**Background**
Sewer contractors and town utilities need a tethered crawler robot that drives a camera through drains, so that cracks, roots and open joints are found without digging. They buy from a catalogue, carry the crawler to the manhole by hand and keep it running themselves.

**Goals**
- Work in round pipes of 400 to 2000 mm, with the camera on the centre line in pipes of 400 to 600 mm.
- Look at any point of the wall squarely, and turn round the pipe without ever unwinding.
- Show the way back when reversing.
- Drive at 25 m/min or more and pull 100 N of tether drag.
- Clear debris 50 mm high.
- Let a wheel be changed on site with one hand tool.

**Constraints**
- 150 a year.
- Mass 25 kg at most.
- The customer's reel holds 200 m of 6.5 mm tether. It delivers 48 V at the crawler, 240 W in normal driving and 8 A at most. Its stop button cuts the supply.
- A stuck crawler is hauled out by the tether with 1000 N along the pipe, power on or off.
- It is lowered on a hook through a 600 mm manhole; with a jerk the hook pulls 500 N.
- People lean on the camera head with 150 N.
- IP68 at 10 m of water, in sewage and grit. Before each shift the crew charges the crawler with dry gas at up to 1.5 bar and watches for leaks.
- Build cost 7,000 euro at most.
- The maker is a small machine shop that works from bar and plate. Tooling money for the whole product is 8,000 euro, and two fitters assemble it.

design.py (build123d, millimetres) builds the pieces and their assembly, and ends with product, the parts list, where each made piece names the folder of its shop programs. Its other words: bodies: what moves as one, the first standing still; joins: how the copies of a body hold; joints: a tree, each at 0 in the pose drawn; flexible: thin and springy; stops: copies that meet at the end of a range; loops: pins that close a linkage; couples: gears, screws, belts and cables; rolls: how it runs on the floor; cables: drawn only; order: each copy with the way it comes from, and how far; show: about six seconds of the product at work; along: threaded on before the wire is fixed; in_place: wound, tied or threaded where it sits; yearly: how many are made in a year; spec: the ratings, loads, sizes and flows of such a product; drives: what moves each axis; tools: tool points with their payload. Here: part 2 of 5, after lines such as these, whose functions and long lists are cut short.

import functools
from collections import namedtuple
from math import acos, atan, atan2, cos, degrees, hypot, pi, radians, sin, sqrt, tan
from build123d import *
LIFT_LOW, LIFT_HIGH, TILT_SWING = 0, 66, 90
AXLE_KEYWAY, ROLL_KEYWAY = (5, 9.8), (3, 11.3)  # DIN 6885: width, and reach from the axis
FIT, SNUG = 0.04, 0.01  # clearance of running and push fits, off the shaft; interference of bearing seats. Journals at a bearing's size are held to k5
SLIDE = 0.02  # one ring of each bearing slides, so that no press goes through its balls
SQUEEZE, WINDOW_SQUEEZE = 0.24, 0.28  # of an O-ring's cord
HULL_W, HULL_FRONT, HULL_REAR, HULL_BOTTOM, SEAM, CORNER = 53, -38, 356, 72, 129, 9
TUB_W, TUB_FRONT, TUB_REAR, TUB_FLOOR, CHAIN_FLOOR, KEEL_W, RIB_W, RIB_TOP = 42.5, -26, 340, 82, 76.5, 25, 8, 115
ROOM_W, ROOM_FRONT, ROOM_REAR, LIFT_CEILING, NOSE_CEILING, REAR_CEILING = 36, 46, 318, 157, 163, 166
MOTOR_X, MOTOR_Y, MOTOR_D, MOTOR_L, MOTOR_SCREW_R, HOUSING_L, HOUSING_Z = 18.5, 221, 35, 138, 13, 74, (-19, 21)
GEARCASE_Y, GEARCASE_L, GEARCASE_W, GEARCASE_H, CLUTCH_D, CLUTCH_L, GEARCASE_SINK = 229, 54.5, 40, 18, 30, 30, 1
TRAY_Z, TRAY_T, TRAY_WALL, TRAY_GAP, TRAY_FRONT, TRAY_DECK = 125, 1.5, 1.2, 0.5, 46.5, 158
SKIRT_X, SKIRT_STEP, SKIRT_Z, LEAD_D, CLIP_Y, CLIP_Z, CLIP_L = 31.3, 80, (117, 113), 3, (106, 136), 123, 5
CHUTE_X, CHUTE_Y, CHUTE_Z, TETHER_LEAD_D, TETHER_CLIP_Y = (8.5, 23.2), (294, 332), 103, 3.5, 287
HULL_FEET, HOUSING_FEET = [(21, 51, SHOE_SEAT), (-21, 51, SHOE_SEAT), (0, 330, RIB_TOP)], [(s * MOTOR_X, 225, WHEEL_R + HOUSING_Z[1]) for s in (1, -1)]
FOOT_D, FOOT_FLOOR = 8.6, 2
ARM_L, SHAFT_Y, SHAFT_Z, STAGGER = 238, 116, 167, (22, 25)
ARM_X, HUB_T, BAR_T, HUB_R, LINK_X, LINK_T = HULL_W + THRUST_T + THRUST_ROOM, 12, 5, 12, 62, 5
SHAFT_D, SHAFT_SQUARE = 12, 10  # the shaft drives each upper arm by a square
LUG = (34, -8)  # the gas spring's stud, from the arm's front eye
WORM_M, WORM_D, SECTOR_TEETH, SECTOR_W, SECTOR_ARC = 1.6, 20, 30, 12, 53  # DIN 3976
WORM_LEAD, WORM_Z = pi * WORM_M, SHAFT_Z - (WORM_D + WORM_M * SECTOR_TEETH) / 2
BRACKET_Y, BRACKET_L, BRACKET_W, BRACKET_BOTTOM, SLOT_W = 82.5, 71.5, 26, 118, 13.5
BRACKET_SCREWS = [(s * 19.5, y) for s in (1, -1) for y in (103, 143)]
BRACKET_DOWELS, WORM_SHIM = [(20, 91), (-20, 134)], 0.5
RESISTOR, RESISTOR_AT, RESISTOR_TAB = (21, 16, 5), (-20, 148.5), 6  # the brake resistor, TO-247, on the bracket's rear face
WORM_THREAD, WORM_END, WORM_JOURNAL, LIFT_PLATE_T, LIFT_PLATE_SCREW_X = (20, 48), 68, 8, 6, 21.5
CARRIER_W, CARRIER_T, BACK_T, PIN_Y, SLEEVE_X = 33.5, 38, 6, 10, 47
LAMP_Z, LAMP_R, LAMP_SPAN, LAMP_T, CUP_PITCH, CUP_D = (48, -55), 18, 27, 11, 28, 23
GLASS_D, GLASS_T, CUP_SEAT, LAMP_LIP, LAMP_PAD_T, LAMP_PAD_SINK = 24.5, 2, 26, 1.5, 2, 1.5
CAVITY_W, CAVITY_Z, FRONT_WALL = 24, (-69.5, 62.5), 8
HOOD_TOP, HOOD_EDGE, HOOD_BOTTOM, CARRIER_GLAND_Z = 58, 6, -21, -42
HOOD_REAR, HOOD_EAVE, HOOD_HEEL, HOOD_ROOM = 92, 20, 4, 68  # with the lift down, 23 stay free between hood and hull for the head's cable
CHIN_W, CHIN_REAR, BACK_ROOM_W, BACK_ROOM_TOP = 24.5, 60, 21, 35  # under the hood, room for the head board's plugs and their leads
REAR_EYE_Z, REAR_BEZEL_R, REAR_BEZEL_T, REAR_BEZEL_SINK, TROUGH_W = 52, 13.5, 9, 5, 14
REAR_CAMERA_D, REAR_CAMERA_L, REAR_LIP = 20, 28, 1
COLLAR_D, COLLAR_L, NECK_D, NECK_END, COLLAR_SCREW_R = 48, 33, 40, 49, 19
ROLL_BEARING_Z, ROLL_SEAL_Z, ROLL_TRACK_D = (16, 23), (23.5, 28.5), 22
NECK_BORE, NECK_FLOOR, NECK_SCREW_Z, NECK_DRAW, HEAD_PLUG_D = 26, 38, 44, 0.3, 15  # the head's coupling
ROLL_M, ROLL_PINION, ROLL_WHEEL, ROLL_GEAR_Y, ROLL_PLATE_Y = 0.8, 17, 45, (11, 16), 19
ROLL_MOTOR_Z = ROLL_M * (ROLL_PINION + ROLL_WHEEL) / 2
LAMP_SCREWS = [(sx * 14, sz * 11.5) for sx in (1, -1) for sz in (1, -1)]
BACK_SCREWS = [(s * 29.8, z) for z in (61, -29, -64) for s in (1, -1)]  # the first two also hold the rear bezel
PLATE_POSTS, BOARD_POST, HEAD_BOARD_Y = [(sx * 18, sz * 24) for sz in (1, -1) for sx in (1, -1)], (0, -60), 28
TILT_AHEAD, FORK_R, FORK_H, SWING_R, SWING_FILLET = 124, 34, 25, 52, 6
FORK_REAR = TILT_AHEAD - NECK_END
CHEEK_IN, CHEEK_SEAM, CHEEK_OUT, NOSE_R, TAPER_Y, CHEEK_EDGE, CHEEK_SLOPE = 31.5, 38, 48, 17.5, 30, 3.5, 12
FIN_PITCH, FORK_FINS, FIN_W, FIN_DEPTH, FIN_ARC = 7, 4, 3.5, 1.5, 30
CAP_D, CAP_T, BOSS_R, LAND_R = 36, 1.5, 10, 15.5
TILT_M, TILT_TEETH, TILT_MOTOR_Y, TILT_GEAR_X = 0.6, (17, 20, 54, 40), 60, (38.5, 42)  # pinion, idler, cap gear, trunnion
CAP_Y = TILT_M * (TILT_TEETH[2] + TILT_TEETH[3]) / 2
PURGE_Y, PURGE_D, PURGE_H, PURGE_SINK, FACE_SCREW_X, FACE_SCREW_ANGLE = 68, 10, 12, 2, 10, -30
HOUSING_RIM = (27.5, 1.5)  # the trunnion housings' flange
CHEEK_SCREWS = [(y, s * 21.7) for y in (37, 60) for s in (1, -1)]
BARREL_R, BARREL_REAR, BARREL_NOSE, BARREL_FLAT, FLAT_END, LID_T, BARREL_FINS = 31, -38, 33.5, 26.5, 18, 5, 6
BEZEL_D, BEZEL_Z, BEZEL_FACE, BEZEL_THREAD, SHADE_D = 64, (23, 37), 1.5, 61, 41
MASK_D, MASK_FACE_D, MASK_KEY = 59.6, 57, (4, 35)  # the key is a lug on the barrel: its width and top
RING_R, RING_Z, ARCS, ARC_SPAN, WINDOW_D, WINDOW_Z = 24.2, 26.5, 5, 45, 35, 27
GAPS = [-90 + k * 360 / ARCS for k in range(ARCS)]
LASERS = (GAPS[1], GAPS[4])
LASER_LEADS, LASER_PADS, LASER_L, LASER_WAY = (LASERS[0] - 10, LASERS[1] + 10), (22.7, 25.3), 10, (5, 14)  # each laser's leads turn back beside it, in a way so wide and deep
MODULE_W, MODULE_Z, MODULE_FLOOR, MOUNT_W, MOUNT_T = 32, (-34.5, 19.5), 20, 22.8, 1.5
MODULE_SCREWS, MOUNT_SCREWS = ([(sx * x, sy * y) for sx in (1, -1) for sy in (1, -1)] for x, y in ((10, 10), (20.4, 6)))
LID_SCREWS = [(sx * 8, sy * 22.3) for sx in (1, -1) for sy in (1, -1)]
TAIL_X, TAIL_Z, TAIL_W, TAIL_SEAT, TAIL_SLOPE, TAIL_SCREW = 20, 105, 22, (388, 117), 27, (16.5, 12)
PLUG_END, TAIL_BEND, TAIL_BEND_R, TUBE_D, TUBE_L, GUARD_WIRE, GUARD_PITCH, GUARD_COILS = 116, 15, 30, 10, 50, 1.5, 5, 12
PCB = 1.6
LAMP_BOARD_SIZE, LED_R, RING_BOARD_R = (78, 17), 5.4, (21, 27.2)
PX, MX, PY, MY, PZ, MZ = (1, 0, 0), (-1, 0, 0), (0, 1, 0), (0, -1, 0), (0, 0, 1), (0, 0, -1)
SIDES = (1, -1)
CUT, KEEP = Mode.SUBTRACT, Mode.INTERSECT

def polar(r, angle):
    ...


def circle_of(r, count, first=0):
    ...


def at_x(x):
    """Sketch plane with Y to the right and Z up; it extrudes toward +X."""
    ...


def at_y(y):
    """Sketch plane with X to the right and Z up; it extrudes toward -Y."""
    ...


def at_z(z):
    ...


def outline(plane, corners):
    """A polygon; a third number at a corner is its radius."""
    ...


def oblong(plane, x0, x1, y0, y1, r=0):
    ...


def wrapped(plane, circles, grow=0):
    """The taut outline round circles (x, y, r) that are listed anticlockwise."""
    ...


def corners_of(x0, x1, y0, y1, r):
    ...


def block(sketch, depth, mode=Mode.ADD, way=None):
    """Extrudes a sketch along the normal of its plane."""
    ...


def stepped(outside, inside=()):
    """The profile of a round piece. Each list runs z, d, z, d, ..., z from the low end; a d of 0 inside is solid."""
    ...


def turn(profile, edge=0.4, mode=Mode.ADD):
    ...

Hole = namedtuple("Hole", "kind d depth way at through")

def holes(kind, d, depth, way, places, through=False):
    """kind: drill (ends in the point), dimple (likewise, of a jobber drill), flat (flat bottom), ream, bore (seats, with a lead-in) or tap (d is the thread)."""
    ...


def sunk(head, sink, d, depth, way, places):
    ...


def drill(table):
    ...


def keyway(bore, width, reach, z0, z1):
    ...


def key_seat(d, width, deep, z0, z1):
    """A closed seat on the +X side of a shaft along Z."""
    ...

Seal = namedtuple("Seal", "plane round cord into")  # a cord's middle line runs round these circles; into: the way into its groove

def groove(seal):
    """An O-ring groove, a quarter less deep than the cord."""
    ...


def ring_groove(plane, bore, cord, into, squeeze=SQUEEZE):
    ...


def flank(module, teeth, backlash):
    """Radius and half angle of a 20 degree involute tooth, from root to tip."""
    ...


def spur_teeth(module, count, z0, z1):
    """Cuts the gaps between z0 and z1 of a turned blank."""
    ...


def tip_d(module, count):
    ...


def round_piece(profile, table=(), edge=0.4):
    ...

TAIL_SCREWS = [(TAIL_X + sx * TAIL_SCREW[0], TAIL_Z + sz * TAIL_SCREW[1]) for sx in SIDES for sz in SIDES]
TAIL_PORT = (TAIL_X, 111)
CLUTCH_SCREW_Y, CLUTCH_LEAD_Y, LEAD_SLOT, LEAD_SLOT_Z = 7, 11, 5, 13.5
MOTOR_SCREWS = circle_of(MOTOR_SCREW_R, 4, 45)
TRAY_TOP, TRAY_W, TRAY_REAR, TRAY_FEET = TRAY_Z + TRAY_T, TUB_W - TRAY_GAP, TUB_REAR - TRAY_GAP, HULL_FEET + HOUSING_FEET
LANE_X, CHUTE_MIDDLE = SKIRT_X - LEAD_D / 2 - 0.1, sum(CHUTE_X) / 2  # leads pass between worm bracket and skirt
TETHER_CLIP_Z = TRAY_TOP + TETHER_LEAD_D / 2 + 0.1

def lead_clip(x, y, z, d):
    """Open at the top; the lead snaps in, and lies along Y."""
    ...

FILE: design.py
def make_chain_guard():
    """All leads lie on it. Its two arms roof the chains beside the lift drive, their skirts carry the motors' leads, and a chute brings the tether's lead up past the bevel wheel."""
    (x0, x1), (y0, y1) = CHUTE_X, CHUTE_Y
    tab = TRAY_FRONT + FOOT_D + TRAY_GAP
    half = [(SKIRT_X, TRAY_DECK), (SKIRT_X, tab), (HULL_FEET[0][0], tab), (HULL_FEET[0][0], TRAY_FRONT), (TRAY_W, TRAY_FRONT), (TRAY_W, TRAY_REAR, 6.5)]
    skirt_end = GEARCASE_Y - HOUSING_L - TRAY_GAP
    skirt = [(TRAY_FRONT, TRAY_Z), (TRAY_FRONT, SKIRT_Z[0]), (SKIRT_STEP, SKIRT_Z[0]), (SKIRT_STEP, SKIRT_Z[1]), (skirt_end, SKIRT_Z[1]), (skirt_end, TRAY_Z)]
    with BuildPart() as guard:
        block(outline(at_z(TRAY_Z), half + [(-x, *rest) for x, *rest in half[::-1]]), TRAY_T, way=PZ)
        for s in SIDES:
            block(outline(at_x(s * SKIRT_X), skirt), TRAY_WALL, way=(s, 0, 0))
            for y in CLIP_Y:
                lead_clip(s * LANE_X, y, CLIP_Z, LEAD_D)
        block(outline(at_x(x0), [(y0, TRAY_Z), (y1, CHUTE_Z), (y1, TRAY_Z)]), x1 - x0, way=PX)
        block(oblong(at_x(x1 - TRAY_WALL), y1, TRAY_REAR, CHUTE_Z, TRAY_Z), TRAY_WALL, way=PX)
        block(outline(at_x(x0 + TRAY_WALL), [(y0, TRAY_TOP), (y1, CHUTE_Z + TRAY_T), (TUB_REAR, CHUTE_Z + TRAY_T), (TUB_REAR, TRAY_TOP)]), x1 - x0 - 2 * TRAY_WALL, CUT, PX)
        lead_clip(CHUTE_MIDDLE, TETHER_CLIP_Y, TETHER_CLIP_Z, TETHER_LEAD_D)
        for x, y, z in TRAY_FEET:
            with Locations((x, y, (z + TRAY_TOP) / 2)):
                Cylinder(FOOT_D / 2, TRAY_TOP - z)
            drill(sunk(FOOT_D - 2 * TRAY_WALL, TRAY_TOP - z - FOOT_FLOOR, 3.4, TRAY_TOP - z, MZ, [(x, y, TRAY_TOP)]))
        drill(holes("flat", 10, TRAY_T, MZ, [(s * MOTOR_X, GEARCASE_Y + CLUTCH_LEAD_Y, TRAY_TOP) for s in SIDES]))  # the clutches' plugs pass here
    return guard.part


# ======== Lift ========

def make_upper_arm():
    """Lies in XY: the shaft is at the origin, the front eye on +X, +Y is up. The same piece serves both sides."""
    with BuildPart() as arm:
        extrude(upper_arm_outline(), HUB_T / 2, both=True)
        for s in SIDES:  # the bar is thinned between hub and eye
            block(outline(at_z(s * BAR_T / 2), ARM_WAIST), HUB_T, CUT, (0, 0, s))
        with BuildSketch():
            Circle(SHAFT_D / 2 + FIT)
            Rectangle(SHAFT_SQUARE, SHAFT_SQUARE, mode=KEEP)
        extrude(amount=HUB_T / 2, both=True, mode=CUT)
        drill(UPPER_ARM_HOLES)
    return arm.part


ARM_WAIST = [(26, -20), (ARM_L - 6, -20), (ARM_L - 40, 20), (26, 20)]
UPPER_ARM_HOLES = (holes("ream", 12, HUB_T, MZ, [(ARM_L, 0, HUB_T / 2)], True)
                   + holes("drill", 4.1, BAR_T, MZ, [(ARM_L - LUG[0], LUG[1], BAR_T / 2)], True)
                   + holes("tap", 4, HUB_R - SHAFT_SQUARE / 2, MY, [(0, HUB_R, 0)], True))


def upper_arm_outline():
    lug = ARM_L - LUG[0]
    return outline(Plane.XY, [(-HUB_R, -10, 8), (24, -10, 4), (40, -1, 12), (lug - 10, -1, 6.5), (lug - 6, -13.5, 5), (lug + 8, -13.5, 6), (lug + 20, -HUB_R, 30),
                              (ARM_L + HUB_R, -HUB_R, HUB_R - 0.5), (ARM_L + HUB_R, HUB_R, HUB_R - 0.5), (-HUB_R, HUB_R, 6)])


LINK_EYES = [(0, 0, 8.5), (ARM_L, 0, 9.5)]
LINK_HOLES = holes("ream", 10, LINK_T, MZ, [(x, y, LINK_T) for x, y, _ in LINK_EYES], True)


def make_lower_arm():
    with BuildPart() as arm:
        block(wrapped(Plane.XY, LINK_EYES), LINK_T, way=PZ)
        drill(LINK_HOLES)
    return arm.part


# Pivot pins count from the middle of the body; each ends in a DIN 471 groove.
PIN_SHOULDER, HEX_AF = LINK_X - 0.1, 11
LINK_CLIP, ARM_CLIP = LINK_X + LINK_T + 0.1, ARM_X + HUB_T + 0.1
LINK_JOURNAL = [PIN_SHOULDER, 8 - FIT, LINK_CLIP, 7.6, LINK_CLIP + 0.9, 8 - FIT, LINK_CLIP + 2.4]
PIN_ROOT = CAVITY_W + 0.5
FRONT_PIN = stepped([PIN_ROOT, 8, CARRIER_W + 1, 6.4, CARRIER_W + 3.5, 8 - FIT, SLEEVE_X, 12.5, *LINK_JOURNAL])
REAR_PIN = stepped([HULL_W - 10, 8, HULL_W - 2, 6.4, HULL_W, 12.5, *LINK_JOURNAL])
UPPER_PIN = stepped([PIN_ROOT, 8, CARRIER_W - 2, 6.4, CARRIER_W, 12, ARM_X - 0.1, 10 - FIT, ARM_CLIP, 9.6, ARM_CLIP + 1.1, 10 - FIT, ARM_CLIP + 2.6])
PIN_SLEEVE = stepped([CARRIER_W, 13, SLEEVE_X], [CARRIER_W, 8, SLEEVE_X])
UPPER_PIN_FLATS = (45, 53, 10)


def hexagon_pin(profile, start):
    with BuildPart() as pin:
        turn(profile)
        with BuildSketch(at_z(start)):
            Circle(10)
            RegularPolygon(HEX_AF / 2, 6, major_radius=False, mode=CUT)
        extrude(amount=PIN_SHOULDER - start, mode=CUT)
    return pin.part


def make_front_pin():
    return hexagon_pin(FRONT_PIN, SLEEVE_X)


def make_rear_pin():
    return hexagon_pin(REAR_PIN, HULL_W)


def make_upper_pin():
    z0, z1, across = UPPER_PIN_FLATS
    with BuildPart() as pin:
        turn(UPPER_PIN)
        for s in SIDES:
            block(oblong(at_z(z0), s * across / 2, s * 8, -8, 8), z1 - z0, CUT, PZ)
    return pin.part


def make_pin_sleeve():
    return round_piece(PIN_SLEEVE)


SHAFT_END, SHAFT_FLAT, SECTOR_PIN = ARM_X + HUB_T, (SHAFT_SQUARE - FIT) / 2, -9.3
LIFT_SHAFT = stepped([-SHAFT_END, SHAFT_D - FIT / 2, SHAFT_END])
LIFT_SHAFT_HOLES = holes("ream", 4, SHAFT_D, PY, [(0, -SHAFT_D / 2, SECTOR_PIN)], True)


def make_lift_shaft():
    """Hardened and ground: it carries 41 N m when a hand leans on the head."""
    with BuildPart() as shaft:
        turn(LIFT_SHAFT, 0.8)
        with BuildSketch(at_z(ARM_X), at_z(-SHAFT_END)):
            Circle(SHAFT_D)
            Rectangle(2 * SHAFT_FLAT, 2 * SHAFT_FLAT, mode=CUT)
        extrude(amount=HUB_T, mode=CUT)
        drill(LIFT_SHAFT_HOLES)
    return shaft.part


SECTOR_BACKLASH, SECTOR_HUB, SECTOR_R = 0.3, 0.8 - SLOT_W, 11
SECTOR = stepped([SECTOR_HUB, 2 * SECTOR_R, -SECTOR_W / 2, 52, SECTOR_W / 2], [SECTOR_HUB, SHAFT_D, SECTOR_W / 2])
SECTOR_SET = (LIFT_LOW + LIFT_HIGH) / 2  # from the sector's middle to its pin
SECTOR_HOLES = holes("ream", 4, 2 * SECTOR_R, (*polar(-1, SECTOR_SET), 0), [(*polar(SECTOR_R, SECTOR_SET), SECTOR_PIN)], True)


def make_sector():
    """A bought, throated worm wheel, which its maker cuts down to the teeth that the stroke needs; they lie about +X and wrap round the worm.
    To DIN 3996 its flanks bear 325 MPa at 18 N m and 490 at 41, where 660 are allowed, and its roots 55 MPa of shear."""
    centres, step = SHAFT_Z - WORM_Z, 360 / SECTOR_TEETH
    root, *side = [polar(r, step / 2 - a) for r, a in flank(WORM_M, SECTOR_TEETH, SECTOR_BACKLASH)]
    with BuildSketch() as section:
        with BuildLine():
            Line((root[0], 0), root)
            Line(root, side[0])
            ThreePointArc(*side)
            Polyline(side[-1], (side[-1][0] + 2, side[-1][1] + 1.2), (side[-1][0] + 2, 0))
            mirror(about=Plane.XZ)
        make_face()
    gap = Solid.revolve(section.face(), 360, Axis((centres + 3, 0, 0), PY)).rotate(Axis.X, -degrees(atan(WORM_M / WORM_ROOT)))  # each gap as one round cut
    with BuildPart() as sector:
        turn(SECTOR, 0)
        Torus(centres, WORM_D / 2 - WORM_M, mode=CUT)
        with BuildSketch(at_z(SECTOR_HUB)):
            Circle(SECTOR_R)
            half = [polar(32, SECTOR_ARC), polar(21.5, SECTOR_ARC), polar(SECTOR_R - 0.1, SECTOR_ARC + 75)]
            Polygon((40, 0), *half, *[(x, -y) for x, y in half[::-1]], align=None)
        extrude(amount=SECTOR_W / 2 - SECTOR_HUB, mode=KEEP)
        for k in range(-5, 5):
            add(gap.rotate(Axis.Z, (k + 0.5) * step), mode=CUT)
        drill(SECTOR_HOLES)
    return sector.part


WORM_OD, WORM_ROOT = WORM_D + 2 * WORM_M, WORM_D - 2.5 * WORM_M
WORM_SCREWS, WORM_SCREW_TURN = (10.5, 15.5), -9  # both bear on the flat of the motor's shaft
WORM_FLOOR = WORM_LEAD / 2 - 2.5 * WORM_M * tan(radians(20))
WORM_TAPER = (WORM_OD - WORM_ROOT) / 2  # both ends are chamfered down to the root, so that the thread leaves no feather edge
WORM = [(5, 0), (5, WORM_JOURNAL), (6.75, WORM_JOURNAL), (6.75, WORM_THREAD[0] - 1.25), (WORM_OD / 2, WORM_THREAD[0] + WORM_TAPER), (WORM_OD / 2, WORM_THREAD[1] - WORM_TAPER),
        (6.75, WORM_THREAD[1] + 1.25), (6.75, WORM_END - WORM_JOURNAL), (5, WORM_END - WORM_JOURNAL), (5, WORM_END), (0, WORM_END), (0, 0)]
WORM_HOLES = holes("ream", 6, 19, PZ, [(0, 0, 0)]) + holes("tap", 3, 4.3, (*polar(-1, WORM_SCREW_TURN), 0), [(*polar(6.75, WORM_SCREW_TURN), z) for z in WORM_SCREWS], True)
WORM_GAP_Z = sum(WORM_THREAD) / 2  # here a gap lies on +X


def make_worm():
    """One right-hand start, induction-hardened and polished, with ground journals; at 4.6 degrees of lead it locks itself."""
    wide = WORM_FLOOR / 2 + (WORM_OD / 2 + 0.2 - WORM_ROOT / 2) * tan(radians(20))
    gap = [(WORM_ROOT / 2, -WORM_FLOOR / 2), (WORM_OD / 2 + 0.2, -wide), (WORM_OD / 2 + 0.2, wide), (WORM_ROOT / 2, WORM_FLOOR / 2)]
    one_turn = Solid.sweep(outline(Plane.XZ, gap).face(), Edge.make_helix(WORM_LEAD, WORM_LEAD, WORM_D / 2), is_frenet=True)
    with BuildPart() as worm:
        turn(WORM)
        for k in range(-3, 3):
            add(one_turn.moved(Pos(0, 0, WORM_GAP_Z + k * WORM_LEAD)), mode=CUT)
        drill(WORM_HOLES)
    return worm.part


BRACKET_Z, WORM_SEAT = (BRACKET_BOTTOM - WORM_Z, LIFT_CEILING - WORM_Z), WORM_END - WORM_SHIM
BRACKET_HOLES = (
    holes("bore", 26 + SLIDE, WORM_SEAT, PY, [(0, 0, 0)]) + holes("drill", 20, BRACKET_L - WORM_SEAT, MY, [(0, BRACKET_L, 0)], True)
    + holes("ream", 4, 5, MZ, [(x, y - BRACKET_Y, BRACKET_Z[1]) for x, y in BRACKET_DOWELS])
    + holes("tap", 3, 5.8, MY, [(RESISTOR_AT[0], BRACKET_L, RESISTOR_AT[1] - WORM_Z)])
    + holes("tap", 4, 9.5, PY, [(s * LIFT_PLATE_SCREW_X, 0, 0) for s in SIDES])
    + sunk(7.5, 5, 4.5, LIFT_CEILING - BRACKET_BOTTOM, PZ, [(x, y - BRACKET_Y, BRACKET_Z[0]) for x, y in BRACKET_SCREWS]))


def make_worm_bracket():
    """One bore seats both angular contact bearings, face to face between its floor and the motor plate; each bears 5 kN of thrust, and the worm
    gives 1.7 at most. Two dowels set the worm square under
    the sector and take its thrust into the shell. The origin is on the worm's axis, in the face toward the motor."""
    with BuildPart() as bracket:
        block(oblong(at_y(0), -BRACKET_W, BRACKET_W, *BRACKET_Z), BRACKET_L, way=PY)
        block(oblong(at_z(BRACKET_Z[0]), -14.5, 14.5, WORM_JOURNAL - WORM_SHIM + 0.5, WORM_SEAT - WORM_JOURNAL - 0.5, 4.5), LIFT_CEILING - BRACKET_BOTTOM, CUT, PZ)
        drill(BRACKET_HOLES)
    return bracket.part


LIFT_PLATE_HOLES = (holes("bore", 16, LIFT_PLATE_T, MY, [(0, 0, 0)], True) + sunk(6, 3.2, 3.4, LIFT_PLATE_T, MY, [(x, 0, z) for x, z in MOTOR_SCREWS])
                    + holes("drill", 4.5, LIFT_PLATE_T, MY, [(s * LIFT_PLATE_SCREW_X, 0, 0) for s in SIDES], True))


def make_lift_plate():
    with BuildPart() as plate:
        block(oblong(at_y(0), -BRACKET_W, BRACKET_W, BRACKET_Z[0], -BRACKET_Z[0], 2), LIFT_PLATE_T, way=MY)
        drill(LIFT_PLATE_HOLES)
    return plate.part


def make_worm_shim():
    """The near bearing stands proud of the bracket. The shim between bracket and motor plate is picked from foils of 0.3 to 0.7, in steps of 0.02, to leave
    the worm 0.02 of end play at most, which is 0.2 at the arms' ends."""
    with BuildPart() as shim:
        block(oblong(Plane.XY, -BRACKET_W, BRACKET_W, BRACKET_Z[0], -BRACKET_Z[0], 2), WORM_SHIM, way=PZ)
        drill(holes("flat", 26.5, WORM_SHIM, PZ, [(0, 0, 0)]) + holes("flat", 4.5, WORM_SHIM, PZ, [(s * LIFT_PLATE_SCREW_X, 0, 0) for s in SIDES]))
    return shim.part


# ======== Carrier, lamps and roll drive ========

def stadium(z, r):
    return [(-LAMP_SPAN, z, r), (LAMP_SPAN, z, r)]


CAVITY = corners_of(-CAVITY_W, CAVITY_W, *CAVITY_Z, 5.5)
BACK_SEAL = Seal(at_y(CARRIER_T), [(x, z, r + 1.7) for x, z, r in CAVITY], 1, MY)
LAMP_SEAL = Seal(Plane.XY, stadium(0, 15.6), 1, PZ)
LAMP_WIRE_X, COLLAR_SINK, COLLAR_RING, HEAD_VALVE = 14, 2, 44, (-21.5, 20, LAMP_Z[1] - LAMP_R)
COLLAR_SCREWS, LAMP_ROOM = circle_of(COLLAR_SCREW_R, 4), [size / 2 + 0.15 for size in LAMP_BOARD_SIZE]
CARRIER_HOLES = (
    holes("bore", COLLAR_D, COLLAR_SINK, PY, [(0, 0, 0)]) + holes("bore", 29, FRONT_WALL - COLLAR_SINK, PY, [(0, COLLAR_SINK, 0)], True)
    + holes("drill", 2.9, FRONT_WALL - COLLAR_SINK, PY, [(x, COLLAR_SINK, z) for x, z in COLLAR_SCREWS], True)
    + holes("drill", 2.9, FRONT_WALL, PY, [(x, 0, lamp + z) for lamp in LAMP_Z for x, z in LAMP_SCREWS], True)
    + holes("drill", 8, FRONT_WALL, PY, [(LAMP_WIRE_X, 0, lamp) for lamp in LAMP_Z], True)
    + holes("tap", 3, 5.3, MY, [(x, FRONT_WALL, z) for x, z in PLATE_POSTS])
    + holes("tap", 3, FRONT_WALL - LAMP_PAD_SINK, MY, [(BOARD_POST[0], FRONT_WALL, BOARD_POST[1])], True)  # opens within the lower lamp's seal
    + holes("tap", 2.5, 7, MY, [(x, CARRIER_T, z) for x, z in BACK_SCREWS]) + holes("tap", 5, 6, PZ, [HEAD_VALVE])
    + [h for s in SIDES for h in holes("tap", 8, CARRIER_W - CAVITY_W, (-s, 0, 0), [(s * CARRIER_W, PIN_Y, 0), (s * CARRIER_W, PIN_Y + STAGGER[0], STAGGER[1])], True)])


def carrier_outline(y):
    with BuildSketch(at_y(y)) as face:
        add(oblong(Plane.XY, -CARRIER_W, CARRIER_W, *LAMP_Z[::-1]))
        for z in LAMP_Z:
            add(wrapped(Plane.XY, stadium(z, LAMP_R)))
        fillet([v for v in face.vertices() if abs(abs(v.X) - CARRIER_W) < 0.01 and LAMP_Z[1] < v.Y < LAMP_Z[0]], 4.2)
    return face.sketch


def make_carrier():
    with BuildPart() as carrier:
        block(carrier_outline(0), CARRIER_T, way=PY)
        block(wrapped(at_y(FRONT_WALL), CAVITY), CARRIER_T, CUT, PY)
        for z in LAMP_Z:  # beds of the lamps' pads
            block(oblong(at_y(0), -LAMP_ROOM[0], LAMP_ROOM[0], z - LAMP_ROOM[1], z + LAMP_ROOM[1], 5.2), LAMP_PAD_SINK, CUT, PY)
        groove(BACK_SEAL)
        drill(CARRIER_HOLES)
        ring_groove(at_y(COLLAR_SINK), COLLAR_RING, 1.5, PY)
    return carrier.part


BACK_FACE = CARRIER_T + BACK_T
HOOD = [(BACK_FACE, HOOD_BOTTOM), (HOOD_REAR, HOOD_BOTTOM), (HOOD_REAR, HOOD_EAVE), (BACK_FACE + 2, HOOD_TOP - 2), (BACK_FACE, HOOD_TOP - 2)]
HOOD_BEVEL = [HOOD[2], tuple(Vector(HOOD[3]) + (Vector(HOOD[2]) - Vector(HOOD[3])) * 0.15)[:2]]
HOOD_WINDOW = [(BACK_FACE + 3, 10, 4.5), (76, 10, 4.5), (BACK_FACE + 3, 40, 4.5)]
HOOD_SLOT, TROUGH_Z, CHIN_BOTTOM = BACK_FACE + REAR_BEZEL_T + 0.6, REAR_EYE_Z - REAR_BEZEL_R - 0.5, LAMP_Z[1] - LAMP_R
BACK_HOLES = (holes("drill", 2.9, BACK_T, PY, [(x, CARRIER_T, z) for x, z in BACK_SCREWS], True)
              + holes("tap", 12, BACK_T, MY, [(0, CHIN_REAR, CARRIER_GLAND_Z)], True)
              + holes("bore", REAR_CAMERA_D, BACK_T, PY, [(0, CARRIER_T, REAR_EYE_Z)], True))


def make_carrier_back():
    """Closes the carrier. Hood and chin hold the roll motor's tail and the leads' loops; the rear camera looks out through a trough in the roof."""
    (y0, z0), (y1, z1) = HOOD_BEVEL
    roof = Plane((0, y1, z1), x_dir=PX, z_dir=(0, y0 - y1, z0 - z1))
    chin = [(CHIN_W, CHIN_BOTTOM, 6), (CHIN_W, HOOD_BOTTOM, 8.2), (CARRIER_W, HOOD_BOTTOM), (CARRIER_W, 0)]
    with BuildPart() as back:
        block(outline(at_x(-CARRIER_W), HOOD), 2 * CARRIER_W, way=PX)
        for s in SIDES:
            block(outline(roof, [(s * CARRIER_W, -HOOD_EDGE), (s * CARRIER_W, HOOD_EDGE), (s * (CARRIER_W - HOOD_EDGE), 0)]), 90, CUT, roof.z_dir)
            block(outline(at_x(s * CARRIER_W), HOOD_WINDOW), 8, CUT, (-s, 0, 0))
        heel = [(HOOD_REAR - HOOD_HEEL, HOOD_BOTTOM), (HOOD_REAR, HOOD_BOTTOM), (HOOD_REAR, HOOD_BOTTOM + HOOD_HEEL)]
        block(outline(at_x(-CARRIER_W), heel), 2 * CARRIER_W, CUT, PX)
        for w, rear in ((CARRIER_W, HOOD_SLOT), (TROUGH_W, HOOD_REAR)):
            block(oblong(at_z(TROUGH_Z), -w, w, BACK_FACE, rear), HOOD_TOP - TROUGH_Z, CUT, PZ)
        block(outline(at_y(BACK_FACE), chin + [(-x, *rest) for x, *rest in chin[::-1]]), CHIN_REAR - BACK_FACE, way=PY)
        block(carrier_outline(CARRIER_T), BACK_T, way=PY)
        for bottom, floor in ((CAVITY_Z[0], CHIN_REAR - BACK_T), (HOOD_BOTTOM + 5, HOOD_ROOM)):
            block(oblong(at_y(CARRIER_T), -BACK_ROOM_W, BACK_ROOM_W, bottom, BACK_ROOM_TOP, 6.5), floor - CARRIER_T, CUT, PY)
        drill(BACK_HOLES)
    return back.part


REAR_BEZEL_HOLES = (holes("bore", REAR_CAMERA_D + 0.1, REAR_BEZEL_T - REAR_LIP, PZ, [(0, 0, 0)]) + holes("bore", REAR_CAMERA_D - 3, REAR_LIP, MZ, [(0, 0, REAR_BEZEL_T)], True)
                    + sunk(5, REAR_BEZEL_SINK, 2.9, REAR_BEZEL_T, MZ, [(x, REAR_EYE_Z - z, REAR_BEZEL_T) for x, z in BACK_SCREWS[:2]]))


def make_rear_bezel():
    """Its lip holds the rear camera against the fill gas. From here the camera's axis clears the top cover with the lift 1 degree up."""
    with BuildPart() as bezel:
        block(wrapped(Plane.XY, stadium(0, REAR_BEZEL_R)), REAR_BEZEL_T, way=PZ)
        chamfer(bezel.edges().group_by(Axis.Z)[-1], 0.6)
        drill(REAR_BEZEL_HOLES)
    return bezel.part


CUPS = [(k * CUP_PITCH, 0) for k in (-1, 0, 1)]
LAMP_HOLES = (holes("bore", CUP_SEAT, LAMP_T - LAMP_LIP, PZ, [(x, y, 0) for x, y in CUPS]) + holes("bore", CUP_D, LAMP_LIP, MZ, [(x, y, LAMP_T) for x, y in CUPS], True)
              + holes("tap", 2.5, 7, PZ, [(x, y, 0) for x, y in LAMP_SCREWS]))


def make_lamp_bezel():
    """An O-ring round the edge of each glass seals it in its cup, however high the stack behind it stands."""
    with BuildPart() as bezel:
        block(wrapped(Plane.XY, stadium(0, LAMP_R - 0.5)), LAMP_T, way=PZ)
        chamfer(bezel.edges().group_by(Axis.Z)[-1], 1)
        block(oblong(Plane.XY, -LAMP_ROOM[0], LAMP_ROOM[0], -LAMP_ROOM[1], LAMP_ROOM[1], 5.2), PCB + 1.4, CUT, PZ)  # room for the board
        groove(LAMP_SEAL)
        drill(LAMP_HOLES)
    return bezel.part


def make_lamp_pad():
    """Soft heat-conducting silicone, squeezed by a quarter: it takes up the stack of board, reflectors and glasses, and leads the LEDs' heat into the carrier."""
    with BuildPart() as pad:
        block(oblong(Plane.XY, -LAMP_ROOM[0] + 0.5, LAMP_ROOM[0] - 0.5, -LAMP_ROOM[1] + 0.5, LAMP_ROOM[1] - 0.5, 5), LAMP_PAD_T, way=PZ)
        drill(holes("flat", 8, LAMP_PAD_T, PZ, [(LAMP_WIRE_X, 0, 0)]))
    return pad.part


COLLAR = stepped([-COLLAR_SINK, COLLAR_D - FIT, 9.5, COLLAR_D - 1, 10.5, COLLAR_D - FIT, COLLAR_L], [-COLLAR_SINK, 32 - SNUG, 5, 28, ROLL_BEARING_Z[0], 32 - SNUG, COLLAR_L])
GREASE_PORT = (COLLAR_D / 2, 0, ROLL_SEAL_Z[1] - 0.5)
COLLAR_HOLES = holes("tap", 2.5, 7, PZ, [(x, y, -COLLAR_SINK) for x, y in COLLAR_SCREWS]) + holes("tap", 3, 5, MX, [GREASE_PORT]) + holes("drill", 1, 8.5, MX, [GREASE_PORT], True)


def make_collar():
    """Two 6804 bearings and two lip seals, back to back, sit in it; the side hole fills the room between the seals with grease."""
    return round_piece(COLLAR, COLLAR_HOLES)


ROLL_CLIP, SPINDLE_BORES, SPINDLE_WEB = -ROLL_GEAR_Y[1], (13, 6, HEAD_PLUG_D, NECK_BORE), (6, 18)
NECK_SCREWS = (30, 150, 270)
SPINDLE = stepped([ROLL_CLIP - 2.7, 20 - FIT, ROLL_CLIP - 1.3, 19, ROLL_CLIP, 20 - FIT, -COLLAR_SINK - 0.5, 20 - SLIDE, ROLL_BEARING_Z[1], ROLL_TRACK_D, COLLAR_L + 0.5, NECK_D, NECK_END - 0.3],
                  [ROLL_CLIP - 2.7, SPINDLE_BORES[0], SPINDLE_WEB[0], SPINDLE_BORES[1], SPINDLE_WEB[1], SPINDLE_BORES[2], NECK_FLOOR, SPINDLE_BORES[3], NECK_END - 0.3])
SPINDLE_HOLES = ([h for a in NECK_SCREWS for h in holes("tap", 4, (NECK_D - NECK_BORE) / 2 + 0.2, (*polar(-1, a), 0), [(*polar(NECK_D / 2, a), NECK_SCREW_Z)], True)]
                 + holes("drill", 2, SPINDLE_WEB[1] - SPINDLE_WEB[0], PZ, [(-4.8, 0, SPINDLE_WEB[0])], True))  # lets the carrier's fill gas into fork and barrel
SPINDLE_KEY = (-14, -4)


def make_spindle():
    """Its neck takes the fork's spigot and plug: three cone-point screws draw the camera head home, and free it."""
    with BuildPart() as spindle:
        turn(SPINDLE)
        key_seat(20, 3, 1.8, *SPINDLE_KEY)
        drill(SPINDLE_HOLES)
    return spindle.part


ROLL_GEAR = stepped([ROLL_CLIP, tip_d(ROLL_M, ROLL_WHEEL), -ROLL_GEAR_Y[0], 27, -COLLAR_SINK - 1, 23.6, -COLLAR_SINK], [ROLL_CLIP, 20, -COLLAR_SINK])
MAGNET_R = 14
ROLL_GEAR_HOLES = holes("flat", 3.1, 2, PZ, [(0, -MAGNET_R, ROLL_CLIP)])


def make_roll_gear():
    with BuildPart() as gear:
        turn(ROLL_GEAR, 0.2)
        spur_teeth(ROLL_M, ROLL_WHEEL, ROLL_CLIP, -ROLL_GEAR_Y[0])
        keyway(20, *ROLL_KEYWAY, ROLL_CLIP, -COLLAR_SINK)
        drill(ROLL_GEAR_HOLES)
    return gear.part


PINION_BORE, PINION_FLAT = 3, 0.5  # the D shafts of roll and tilt motor


def plain_gear(module, count, bore, width):
    return stepped([0, tip_d(module, count), width], [] if bore == PINION_BORE else [0, bore, width])


def spur_gear(module, count, bore, width):
    with BuildPart() as gear:
        turn(plain_gear(module, count, bore, width), 0.2)
        spur_teeth(module, count, 0, width)
        with BuildSketch():
            Circle(bore / 2)
            if bore == PINION_BORE:
                add(oblong(Plane.XY, bore / 2 - PINION_FLAT, bore, -bore, bore), mode=CUT)
        extrude(amount=width, mode=CUT)
    return gear.part


TILT_GEAR_W = TILT_GEAR_X[1] - TILT_GEAR_X[0]
GEARS = {"roll_pinion": (ROLL_M, ROLL_PINION, PINION_BORE, 5), "tilt_pinion": (TILT_M, TILT_TEETH[0], PINION_BORE, TILT_GEAR_W),
         "tilt_idler": (TILT_M, TILT_TEETH[1], 3.05, TILT_GEAR_W + 0.6), "cap_gear": (TILT_M, TILT_TEETH[2], 6, TILT_GEAR_W + 0.6)}


def make_roll_pinion():
    return spur_gear(*GEARS["roll_pinion"])


ROLL_PLATE_T, ROLL_SCREW_X, SLIP_RING_SCREW_X = 3, 5.5, 9
ROLL_PLATE_CUTS = ([(x, z, 3.4) for x, z in PLATE_POSTS] + [(0, ROLL_MOTOR_Z, 6), (0, 0, 12.6), (0, -MAGNET_R, 4)]
                   + [(s * ROLL_SCREW_X, ROLL_MOTOR_Z, 2.4) for s in SIDES])
ROLL_PLATE_HOLES = [h for x, z, d in ROLL_PLATE_CUTS for h in holes("drill", d, ROLL_PLATE_T, MZ, [(x, z, ROLL_PLATE_T)], True)] + holes("tap", 2, ROLL_PLATE_T, MZ, [(s * SLIP_RING_SCREW_X, 0, ROLL_PLATE_T) for s in SIDES], True)


def roll_plate_outline():
    return outline(Plane.XY, [(-22.5, -28.5, 3), (22.5, -28.5, 3), (22.5, 28.5, 3), (9, 33, 3), (-9, 33, 3), (-22.5, 28.5, 3)])


def make_roll_plate():
    with BuildPart() as plate:
        block(roll_plate_outline(), ROLL_PLATE_T, way=PZ)
        drill(ROLL_PLATE_HOLES)
    return plate.part


# ======== Fork and tilt drive ========

def third_corner(base, a, b):
    along = (base ** 2 + a ** 2 - b ** 2) / (2 * base)
    return along, sqrt(a ** 2 - along ** 2)


_along, IDLER_Z = third_corner(TILT_MOTOR_Y - CAP_Y, TILT_M * sum(TILT_TEETH[1:3]) / 2, TILT_M * sum(TILT_TEETH[:2]) / 2)
IDLER_Y = CAP_Y + _along
GEAR_ROOM = [(0, 0, 13.3), (CAP_Y, 0, 17.6), (IDLER_Y, -IDLER_Z, 7.4), (TILT_MOTOR_Y, 0, 6.9), (IDLER_Y, IDLER_Z, 7.4), (CAP_Y, 0, 17.6)]

CHEEK_SEAL = Seal(at_x(CHEEK_SEAM), [(y, z, r + 1.7) for y, z, r in GEAR_ROOM], 1, PX)
TILT_MOTOR_X, TILT_SCREW_Z, NECK_RING, SPIGOT_END = 35, 4.8, 18, TILT_AHEAD - NECK_FLOOR
DIMPLE_D, SPIGOT_R = 3, (NECK_BORE - FIT) / 2
DIMPLES = [Hole("dimple", DIMPLE_D, 1.6, (-x / SPIGOT_R, 0, -z / SPIGOT_R), (x, TILT_AHEAD - NECK_SCREW_Z - NECK_DRAW, z), False) for x, z in (polar(SPIGOT_R, a) for a in NECK_SCREWS)]
FORK_FRONT, PURGE_SEAT = SWING_R - 14, PURGE_SINK - FORK_R
FACE_MOUTH, FACE_SINK = SWING_R - 0.1, 0.3  # the face is hollow, so its holes start ahead of it; their screws lie so far in
FACE_HOLES = holes("tap", 3, 4, (0, *polar(1, FACE_SCREW_ANGLE)), [(s * FACE_SCREW_X, *polar(FACE_MOUTH, FACE_SCREW_ANGLE)) for s in SIDES])
FORK_HOLES = (
    holes("drill", HEAD_PLUG_D, SPIGOT_END - TILT_MOTOR_Y - 2, MY, [(0, SPIGOT_END, 0)])
    + holes("flat", 13.5, CHEEK_SEAM + TILT_MOTOR_X, PX, [(-CHEEK_SEAM, TILT_MOTOR_Y, 0)])
    + holes("drill", 5, CHEEK_SEAM - TILT_MOTOR_X, MX, [(CHEEK_SEAM, TILT_MOTOR_Y, 0)], True)
    + sunk(3.5, 1.5, 1.8, CHEEK_SEAM - TILT_MOTOR_X, MX, [(CHEEK_SEAM, TILT_MOTOR_Y, s * TILT_SCREW_Z) for s in SIDES])
    + holes("ream", 3, 4, MX, [(CHEEK_SEAM, IDLER_Y, IDLER_Z)])
    + holes("bore", 26, 2 * CHEEK_SEAM, PX, [(-CHEEK_SEAM, 0, 0)], True)
    + holes("flat", PURGE_D + 0.5, PURGE_SINK, PZ, [(0, PURGE_Y, -FORK_R)]) + holes("tap", 5, 8, PZ, [(0, PURGE_Y, PURGE_SEAT)])
    + holes("drill", 3, -PURGE_SEAT - HEAD_PLUG_D / 2 + 0.5, PZ, [(0, PURGE_Y, PURGE_SEAT)], True)
    + [h for s in SIDES for h in (
        holes("bore", HOUSING_RIM[0] + 0.1, HOUSING_RIM[1], (-s, 0, 0), [(s * CHEEK_SEAM, 0, 0)])
        + holes("ream", 6, CHEEK_SEAM - CHEEK_IN, (-s, 0, 0), [(s * CHEEK_SEAM, CAP_Y, 0)], True)
        + holes("tap", 2.5, CHEEK_SEAM - CHEEK_IN, (-s, 0, 0), [(s * CHEEK_SEAM, y, z) for y, z in CHEEK_SCREWS if y < FORK_FRONT], True)
        + holes("tap", 2.5, 6.5, (-s, 0, 0), [(s * CHEEK_SEAM, y, z) for y, z in CHEEK_SCREWS if y > FORK_FRONT]))])
FIN_Y = [FORK_REAR - 5.5 - k * FIN_PITCH for k in range(FORK_FINS)]
FIN_CUTTER_R, CROWN_FILLET = 8, 6.5


def cheek_outline(plane, rear):
    with BuildSketch(plane) as cheek:
        add(wrapped(Plane.XY, [(0, 0, NOSE_R), (TAPER_Y, 5 - FORK_H, 5), (rear + 9, 5 - FORK_H, 5), (rear + 9, FORK_H - 5, 5), (TAPER_Y, FORK_H - 5, 5)]))
        add(oblong(Plane.XY, rear, rear + 20, -30, 30), mode=CUT)
    return cheek.sketch


def make_fork():
    with BuildPart() as fork:
        with BuildSketch(at_y(FORK_REAR)) as crown:
            Circle(FORK_R)
            Rectangle(2 * CHEEK_SEAM, 2 * FORK_H)
            fillet([v for v in crown.vertices() if abs(abs(v.Y) - FORK_H) < 0.01 and abs(v.X) < FORK_R], CROWN_FILLET)
        extrude(amount=FORK_REAR - FORK_FRONT)
        for s in SIDES:
            block(cheek_outline(at_x(s * CHEEK_IN), FORK_REAR), CHEEK_SEAM - CHEEK_IN, way=(s, 0, 0))
        for y in FIN_Y:  # cooling grooves, run out with the saw
            with BuildSketch(at_y(y + FIN_W / 2)):
                for middle in (90, 270):
                    SlotArc(Edge.make_circle(FORK_R - FIN_DEPTH + FIN_CUTTER_R, start_angle=middle - FIN_ARC, end_angle=middle + FIN_ARC), 2 * FIN_CUTTER_R)
            extrude(amount=FIN_W, mode=CUT)
        swing = [(-CHEEK_IN, 0), (CHEEK_IN, 0), (CHEEK_IN, SWING_R, SWING_FILLET), (-CHEEK_IN, SWING_R, SWING_FILLET)]
        revolve(outline(Plane.XY, swing), Axis.X, mode=CUT)  # the barrel's tail swings here
        spigot = [(0, FORK_REAR), (SPIGOT_R, FORK_REAR), (SPIGOT_R, SPIGOT_END - 0.6), (SPIGOT_R - 0.6, SPIGOT_END), (0, SPIGOT_END)]
        revolve(outline(Plane.XY, spigot), Axis.Y)
        ring_groove(at_y(SPIGOT_END), NECK_RING, 1.5, MY)
        drill(FORK_HOLES + DIMPLES + FACE_HOLES)
    return fork.part


CHEEK_REAR, CHEEK_ROOM, CAP_HOLE, CAP_RING = FORK_REAR - 1, 42.7, 28, 30
CHEEK_SINK, LAND = CHEEK_SEAM + 3, [(0, 0, BOSS_R), (CAP_Y, 0, LAND_R)]
CHEEK_HOLES = sunk(5, CHEEK_OUT - CHEEK_SINK, 2.9, CHEEK_OUT - CHEEK_SEAM, MX, [(CHEEK_OUT, y, z) for y, z in CHEEK_SCREWS]) + holes("bore", CAP_HOLE, CHEEK_OUT - CHEEK_ROOM, MX, [(CHEEK_OUT, CAP_Y, 0)], True) + holes("flat", 12, 6.5, PX, [(CHEEK_SEAM, 0, 0)])


def make_cheek_cover():
    with BuildPart() as cover:
        block(cheek_outline(at_x(CHEEK_SEAM), CHEEK_REAR), CHEEK_OUT - CHEEK_SEAM, way=PX)
        chamfer([e for e in cover.edges().group_by(Axis.X)[-1] if e.center().Y < CHEEK_REAR - 0.1], CHEEK_EDGE)
        block(outline(at_z(-30), [(CHEEK_OUT, CHEEK_REAR - CHEEK_SLOPE), (CHEEK_OUT, CHEEK_REAR), (CHEEK_SEAM + 1, CHEEK_REAR)]), 60, CUT, PZ)
        extrude(wrapped(at_x(CHEEK_OUT), LAND), CAP_T, dir=PX, taper=45)  # a raised land runs from the trunnion to the cap
        drill(holes("flat", CAP_D + 0.4, CAP_T, MX, [(CHEEK_OUT + CAP_T, CAP_Y, 0)]))
        block(wrapped(at_x(CHEEK_SEAM), GEAR_ROOM), CHEEK_ROOM - CHEEK_SEAM, CUT, PX)
        groove(CHEEK_SEAL)
        ring_groove(Plane((CHEEK_OUT, CAP_Y, 0), z_dir=PX), CAP_RING, 1, MX)
        drill(CHEEK_HOLES)
    return cover.part


CAP_SINK = 6.5
CAP = stepped([CHEEK_ROOM, CAP_HOLE - 0.1, CHEEK_OUT, CAP_D, CHEEK_OUT + CAP_T], [CHEEK_ROOM, 3.4, CHEEK_OUT, CAP_SINK, CHEEK_OUT + CAP_T])
CAP_HOLES = holes("drill", 2, 2, MZ, [(s * 12.5, 0, CHEEK_OUT + CAP_T) for s in SIDES])
CAP_DRAW = 0.4  # free between post and cap, so that the screw clamps cap and cover on their seals
CAP_POST = stepped([CHEEK_IN - 1.2, 9, CHEEK_IN, 6.03, CHEEK_SEAM, 6 - FIT, CHEEK_ROOM - CAP_DRAW])
CAP_POST_HOLES = holes("tap", 3, 6, MZ, [(0, 0, CHEEK_ROOM - CAP_DRAW)])
TRUNNION_HOUSING = stepped([BARREL_FLAT + 0.3, 25.6, CHEEK_IN, 26.04, CHEEK_SEAM - HOUSING_RIM[1], HOUSING_RIM[0], CHEEK_SEAM], [BARREL_FLAT + 0.3, 18, CHEEK_SEAM - 5, 21 - SNUG, CHEEK_SEAM])
TRUNNION_SHANK = [18.5, 10.04, BARREL_FLAT, 12 - SLIDE, CHEEK_SEAM, 14.5, TILT_GEAR_X[0]]
GEAR_TRUNNION = stepped([*TRUNNION_SHANK, tip_d(TILT_M, TILT_TEETH[3]), TILT_GEAR_X[1]])
WIRE_TRUNNION = stepped([*TRUNNION_SHANK, 24, 40.5], [18.5, 6.5, 40.5])
LEAD_GROMMET = (3.7, 6.8, 6)  # slit; it grips the barrel's leads in the trunnion, so that they twist in the cheek and not at their solder joints
TILT_MAGNET_R = 9
# A puller's thread in one trunnion and two jacking threads in the other draw them out when the seals are changed
GEAR_TRUNNION_HOLES = holes("tap", 6, 10, MZ, [(0, 0, TILT_GEAR_X[1])])
WIRE_TRUNNION_HOLES = holes("drill", 3.1, 2, MZ, [(TILT_MAGNET_R, 0, 40.5)], True) + holes("tap", 3, 2, MZ, [(0, s * 9.5, 40.5) for s in SIDES], True)


def make_cap():
    return round_piece(CAP, CAP_HOLES, 0.3)


def make_cap_post():
    return round_piece(CAP_POST, CAP_POST_HOLES, 0.3)


def make_trunnion_housing():
    """Pressed in from outside once the barrel is between the cheeks; the cheek cover lies on its flange."""
    return round_piece(TRUNNION_HOUSING, edge=0.3)


def make_gear_trunnion():
    with BuildPart() as trunnion:
        turn(GEAR_TRUNNION, 0.3)
        spur_teeth(TILT_M, TILT_TEETH[3], *TILT_GEAR_X)
        drill(GEAR_TRUNNION_HOLES)
    return trunnion.part


def make_wire_trunnion():
    return round_piece(WIRE_TRUNNION, WIRE_TRUNNION_HOLES, 0.3)


def make_tilt_pinion():
    return spur_gear(*GEARS["tilt_pinion"])


def make_tilt_idler():
    return spur_gear(*GEARS["tilt_idler"])


def make_cap_gear():
    return spur_gear(*GEARS["cap_gear"])


# ======== Camera barrel ========

CONE_Z, FIN_R, COVER_Z = 22, 2, 30.5
BARREL = stepped([BARREL_REAR, 2 * BARREL_R, BEZEL_Z[0], BEZEL_THREAD - 1.6, BEZEL_Z[0] + 2, BEZEL_THREAD, BARREL_NOSE, MASK_D, MASK_KEY[1]],
                 [BARREL_REAR, 20.2, CONE_Z, 28, WINDOW_Z, WINDOW_D + 0.1, BARREL_NOSE, WINDOW_D + 3, MASK_KEY[1]])
BARREL_FIN_Z = [3 - k * FIN_PITCH for k in range(BARREL_FINS)]
MODULE_ROOM = corners_of(-18, 18, -MODULE_W / 2 - 0.2, MODULE_W / 2 + 0.2, 6.5)
MOUNT_ROOM = corners_of(-MOUNT_W, MOUNT_W, -MODULE_W / 2 - 0.2, MODULE_W / 2 + 0.2, 6.5)
LID_SEAL = Seal(at_z(BARREL_REAR), [(x, y, r + 1.7) for x, y, r in MOUNT_ROOM], 1, PZ)
RING_WIRE, RING_WIRE_D, WELL_Z, WINDOW_RING = polar(23.6, 131.5), 6.5, RING_Z - 1, 30
LASER_AT, LASER_LEAD_AT = ([polar(RING_R - 0.2, a) for a in angles] for angles in (LASERS, LASER_LEADS))
BARREL_HOLES = (holes("tap", 2.5, 6.5, PZ, [(x, y, BARREL_REAR) for x, y in LID_SCREWS]) + holes("tap", 2, 5.5, PZ, [(x, y, MODULE_Z[0]) for x, y in MOUNT_SCREWS])
                + holes("flat", 6.1, LASER_L, MZ, [(x, y, WELL_Z) for x, y in LASER_AT]) + holes("drill", RING_WIRE_D, 14, MZ, [(*RING_WIRE, WELL_Z)])
                + [h for s in SIDES for h in holes("ream", 10, BARREL_FLAT - 18, (-s, 0, 0), [(s * BARREL_FLAT, 0, 0)], True)])
LED_WELL, LED_LEDGE = (20.4, 27.7), (19.25, 28.6)
LEAD_IN_L, LEAD_IN_ANGLE = 1.1, 15  # for the LED cover's O-rings, on both walls over the ledge, to ISO 3601-2
LEAD_IN_W = LEAD_IN_L * tan(radians(LEAD_IN_ANGLE))
LEAD_INS = [((r, BARREL_NOSE - LEAD_IN_L), (r - s * LEAD_IN_W, BARREL_NOSE)) for r, s in zip(LED_LEDGE, SIDES)]  # foot and mouth


def make_barrel():
    with BuildPart() as barrel:
        turn(BARREL)
        with Locations(*[(0, 0, z) for z in BARREL_FIN_Z]):
            Torus(BARREL_R - FIN_DEPTH + FIN_R, FIN_R, mode=CUT)
        for s in SIDES:
            block(oblong(at_z(BARREL_REAR), s * BARREL_FLAT, s * 40, -30, 30), FLAT_END - BARREL_REAR, CUT, PZ)
        block(wrapped(at_z(BARREL_REAR), MOUNT_ROOM), MODULE_Z[0] - BARREL_REAR, CUT, PZ)
        block(wrapped(at_z(BARREL_REAR), MODULE_ROOM), MODULE_FLOOR - BARREL_REAR, CUT, PZ)
        with BuildSketch(at_z(BARREL_NOSE)):  # all but the mask's key is faced off the nose
            Circle(BARREL_R)
            add(oblong(Plane.XY, -MASK_KEY[0] / 2, MASK_KEY[0] / 2, -BARREL_R - 1, -LED_LEDGE[1] - LEAD_IN_W - 0.05), mode=CUT)
        extrude(amount=MASK_KEY[1] - BARREL_NOSE, mode=CUT)
        turn([(LED_WELL[0], WELL_Z), (LED_WELL[1], WELL_Z), (LED_WELL[1], COVER_Z), (LED_WELL[0], COVER_Z)], 0, CUT)
        turn([(LED_LEDGE[0], COVER_Z), (LED_LEDGE[1], COVER_Z), *LEAD_INS[1], *LEAD_INS[0][::-1]], 0, CUT)
        ring_groove(at_z(WINDOW_Z), WINDOW_RING, 1.5, MZ, WINDOW_SQUEEZE)
        groove(LID_SEAL)
        for ends in zip(LASER_AT, LASER_LEAD_AT):
            block(wrapped(at_z(WELL_Z), [(x, y, LASER_WAY[0] / 2) for x, y in ends]), LASER_WAY[1], CUT, MZ)
        drill(BARREL_HOLES)
    return barrel.part


LID = [(0, -LID_T), (BARREL_R - 3, -LID_T), (BARREL_R, 3 - LID_T), (BARREL_R, 0), (0, 0)]
LID_HOLES = sunk(5, 2.6, 2.9, LID_T, PZ, [(x, y, -LID_T) for x, y in LID_SCREWS])


def make_barrel_lid():
    with BuildPart() as lid:
        turn(LID, 0.3)
        block(oblong(at_z(-LID_T), -BARREL_FLAT, BARREL_FLAT, -40, 40), LID_T, KEEP, PZ)
        drill(LID_HOLES)
    return lid.part


BEZEL_UNDER = BEZEL_Z[1] - BEZEL_FACE
BEZEL = [(BEZEL_THREAD / 2, BEZEL_Z[0]), (BEZEL_D / 2, BEZEL_Z[0]), (BEZEL_D / 2, BEZEL_Z[1] - 1.5), (BEZEL_D / 2 - 1.5, BEZEL_Z[1]),
         (MASK_FACE_D / 2, BEZEL_Z[1]), (MASK_FACE_D / 2, BEZEL_UNDER), (BEZEL_THREAD / 2, BEZEL_UNDER)]


def make_bezel():
    """A knurled ring nut. It is run tight, with threadlocker, and clamps mask, shade and window on the barrel's seat."""
    return round_piece(BEZEL, edge=0.3)


MASK_UNDER, SHADE_LEDGE, COVER_STEP = BARREL_NOSE + 0.2, BARREL_NOSE + 1, COVER_Z + 1.5
MASK = stepped([MASK_UNDER, MASK_D, BEZEL_UNDER, MASK_FACE_D - 0.1, BEZEL_Z[1]], [MASK_UNDER, SHADE_D + 2.6, SHADE_LEDGE, SHADE_D, BEZEL_Z[1]])
MASK_HOLES = holes("drill", 3, BEZEL_Z[1] - MASK_UNDER, MZ, [(*polar(RING_R - 0.2, a), BEZEL_Z[1]) for a in GAPS], True)
MASK_NOTCH = (MASK_KEY[0] / 2 + FIT, -27.4)  # half width and floor


def make_led_mask():
    """The barrel's key keeps its slots over the LEDs and two of its holes over the lasers while the bezel turns. It holds the LED cover in."""
    with BuildPart() as mask:
        turn(MASK, 0.2)
        with BuildSketch(at_z(MASK_UNDER)):
            for gap in GAPS:
                SlotArc(Edge.make_circle(RING_R + 0.5, start_angle=gap + 36 - ARC_SPAN / 2, end_angle=gap + 36 + ARC_SPAN / 2), 4.8)
        extrude(amount=BEZEL_Z[1] - MASK_UNDER, mode=CUT)
        block(oblong(at_z(MASK_UNDER), -MASK_NOTCH[0], MASK_NOTCH[0], -MASK_D, MASK_NOTCH[1], 1.1), BEZEL_UNDER - MASK_UNDER, CUT, PZ)
        drill(MASK_HOLES)
    return mask.part


SHADE_TOP, SHADE_SOCKET = BEZEL_Z[1] + 0.5, (16.5, 4)
SHADE = stepped([WINDOW_Z + 3, WINDOW_D, BARREL_NOSE + 0.1, SHADE_D + 2.4, SHADE_LEDGE, SHADE_D - 0.1, SHADE_TOP], [WINDOW_Z + 3, 30, SHADE_TOP])
# A 1 mm O-ring lies under each of the cover's two flanges, which push it past the barrel's lead-in and keep it on the plain wall against the fill gas
COVER_RINGS, COVER_GAP, COVER_RING_Z = (38.5, 55.5), 0.75, (COVER_Z + COVER_STEP) / 2
LED_COVER = stepped([COVER_Z, 2 * (LED_LEDGE[1] - COVER_GAP), COVER_STEP, 2 * LED_LEDGE[1] - 0.3, BARREL_NOSE], [COVER_Z, 2 * (LED_LEDGE[0] + COVER_GAP), COVER_STEP, 2 * LED_LEDGE[0] + 0.3, BARREL_NOSE])
LENS_CONE = [(10.2, CONE_Z), (14 - FIT, CONE_Z), (14 - FIT, WINDOW_Z - 0.1), (13.2, WINDOW_Z - 0.1)]


def make_shade():
    with BuildPart() as shade:
        turn(SHADE, 0.3)
        with BuildSketch(at_z(SHADE_TOP)) as socket:
            RegularPolygon(SHADE_SOCKET[0], 6, major_radius=False)
            fillet(socket.vertices(), 2.2)
        extrude(amount=-SHADE_SOCKET[1], mode=CUT)
    return shade.part


def make_led_cover():
    return round_piece(LED_COVER, edge=0.2)


def make_lens_cone():
    return round_piece(LENS_CONE, edge=0.2)


def make_ring_pad():
    """Insulates the ring board and leads its heat into the barrel."""
    with BuildPart() as pad:
        with BuildSketch():
            Circle(LED_WELL[1] - 0.2)
            Circle(LED_WELL[0] + 0.2, mode=CUT)
            with Locations(*LASER_AT):
                Circle(1.9, mode=CUT)
            with Locations(*LASER_LEAD_AT):
                Circle(2.5, mode=CUT)
            with Locations(RING_WIRE):
                Circle(2.4, mode=CUT)
        extrude(amount=RING_Z - WELL_Z)
    return pad.part


MOUNT_HOLES = holes("drill", 2.2, MOUNT_T, MZ, [(x, y, MOUNT_T) for x, y in MODULE_SCREWS + MOUNT_SCREWS], True)


def make_camera_mount():
    """Screwed to the camera's back and to a ledge in the barrel."""
    with BuildPart() as mount:
        block(wrapped(Plane.XY, MOUNT_ROOM, -0.2), MOUNT_T, way=PZ)
        drill(MOUNT_HOLES)
    return mount.part


# ======== Tether ========

TAIL_WAY = (0, *polar(1, TAIL_SLOPE))
TAIL_BACK = tuple(-v for v in TAIL_WAY)
TAIL_ORIGIN = (TAIL_X, *TAIL_SEAT)
TAIL_RING, TAIL_GRIP = 16, 12
TAIL_HOLES = (holes("flat", 7.5, 50 - TAIL_GRIP, MY, [(x, HULL_REAR + 50, z) for x, z in TAIL_SCREWS]) + holes("drill", 4.5, TAIL_GRIP, PY, [(x, HULL_REAR, z) for x, z in TAIL_SCREWS], True)
              + holes("drill", 14, 16, PY, [(TAIL_PORT[0], HULL_REAR, TAIL_PORT[1])]) + holes("tap", 20, 13, TAIL_BACK, [TAIL_ORIGIN]))


def make_tail_block():
    """Takes the tether's pull, and sets its socket at a slope."""
    y = lambda z: TAIL_SEAT[0] - (z - TAIL_SEAT[1]) * tan(radians(TAIL_SLOPE))
    low, high = TAIL_Z - TAIL_W, TAIL_Z + TAIL_W + 5
    with BuildPart() as tail:
        block(outline(at_x(TAIL_X - TAIL_W), [(HULL_REAR, low), (y(100), low), (y(100), 100), (y(high), high), (HULL_REAR, high)]), 2 * TAIL_W, way=PX)
        block(oblong(at_y(HULL_REAR), TAIL_X - TAIL_W, TAIL_X + TAIL_W, low, high, 4), 50, KEEP, PY)
        ring_groove(Plane((TAIL_PORT[0], HULL_REAR, TAIL_PORT[1]), z_dir=PY), TAIL_RING, 1.5, PY)
        drill(TAIL_HOLES)
    return tail.part


NUT_THREAD, INSERT_END = (24, 1.5, 24, 41), 61  # diameter, pitch, from, to
COUPLING_NUT = stepped([24, 32, 28, 30.5, 30, 32, 46], [NUT_THREAD[2], NUT_THREAD[0], NUT_THREAD[3], 19.2, 46])
PLUG_SHELL = [(9, 48), (13, 48), (13, 62), (12.2, 62), (12.2, 64), (13, 64), (13, 96), (12.2, 96), (12.2, 98), (13, 98), (13, 106), (7.5, PLUG_END), (TUBE_D / 2, PLUG_END), (TUBE_D / 2, 100), (7, 100), (7, INSERT_END), (9, INSERT_END)]
PLUG_FLATS, GROMMET_Z = (70, 84, 23), 88  # under the grommet, resin anchors the tether's aramid braid
PLUG_SCREWS, PLUG_SCREW_Z, FILL_Z = (90, 210, 330), 55, (73.5, 80.5)
PLUG_HOLES = ([h for a in PLUG_SCREWS for h in holes("tap", 4, 4.3, (*polar(-1, a), 0), [(*polar(13, a), PLUG_SCREW_Z)], True)]
              + [h for z in FILL_Z for h in holes("tap", 4, 4.8, PX, [(-PLUG_FLATS[2] / 2, 0, z)], True)])
TUBE_IN, TUBE_STRAIGHT, TUBE_WALL = 14, 16, 1.5
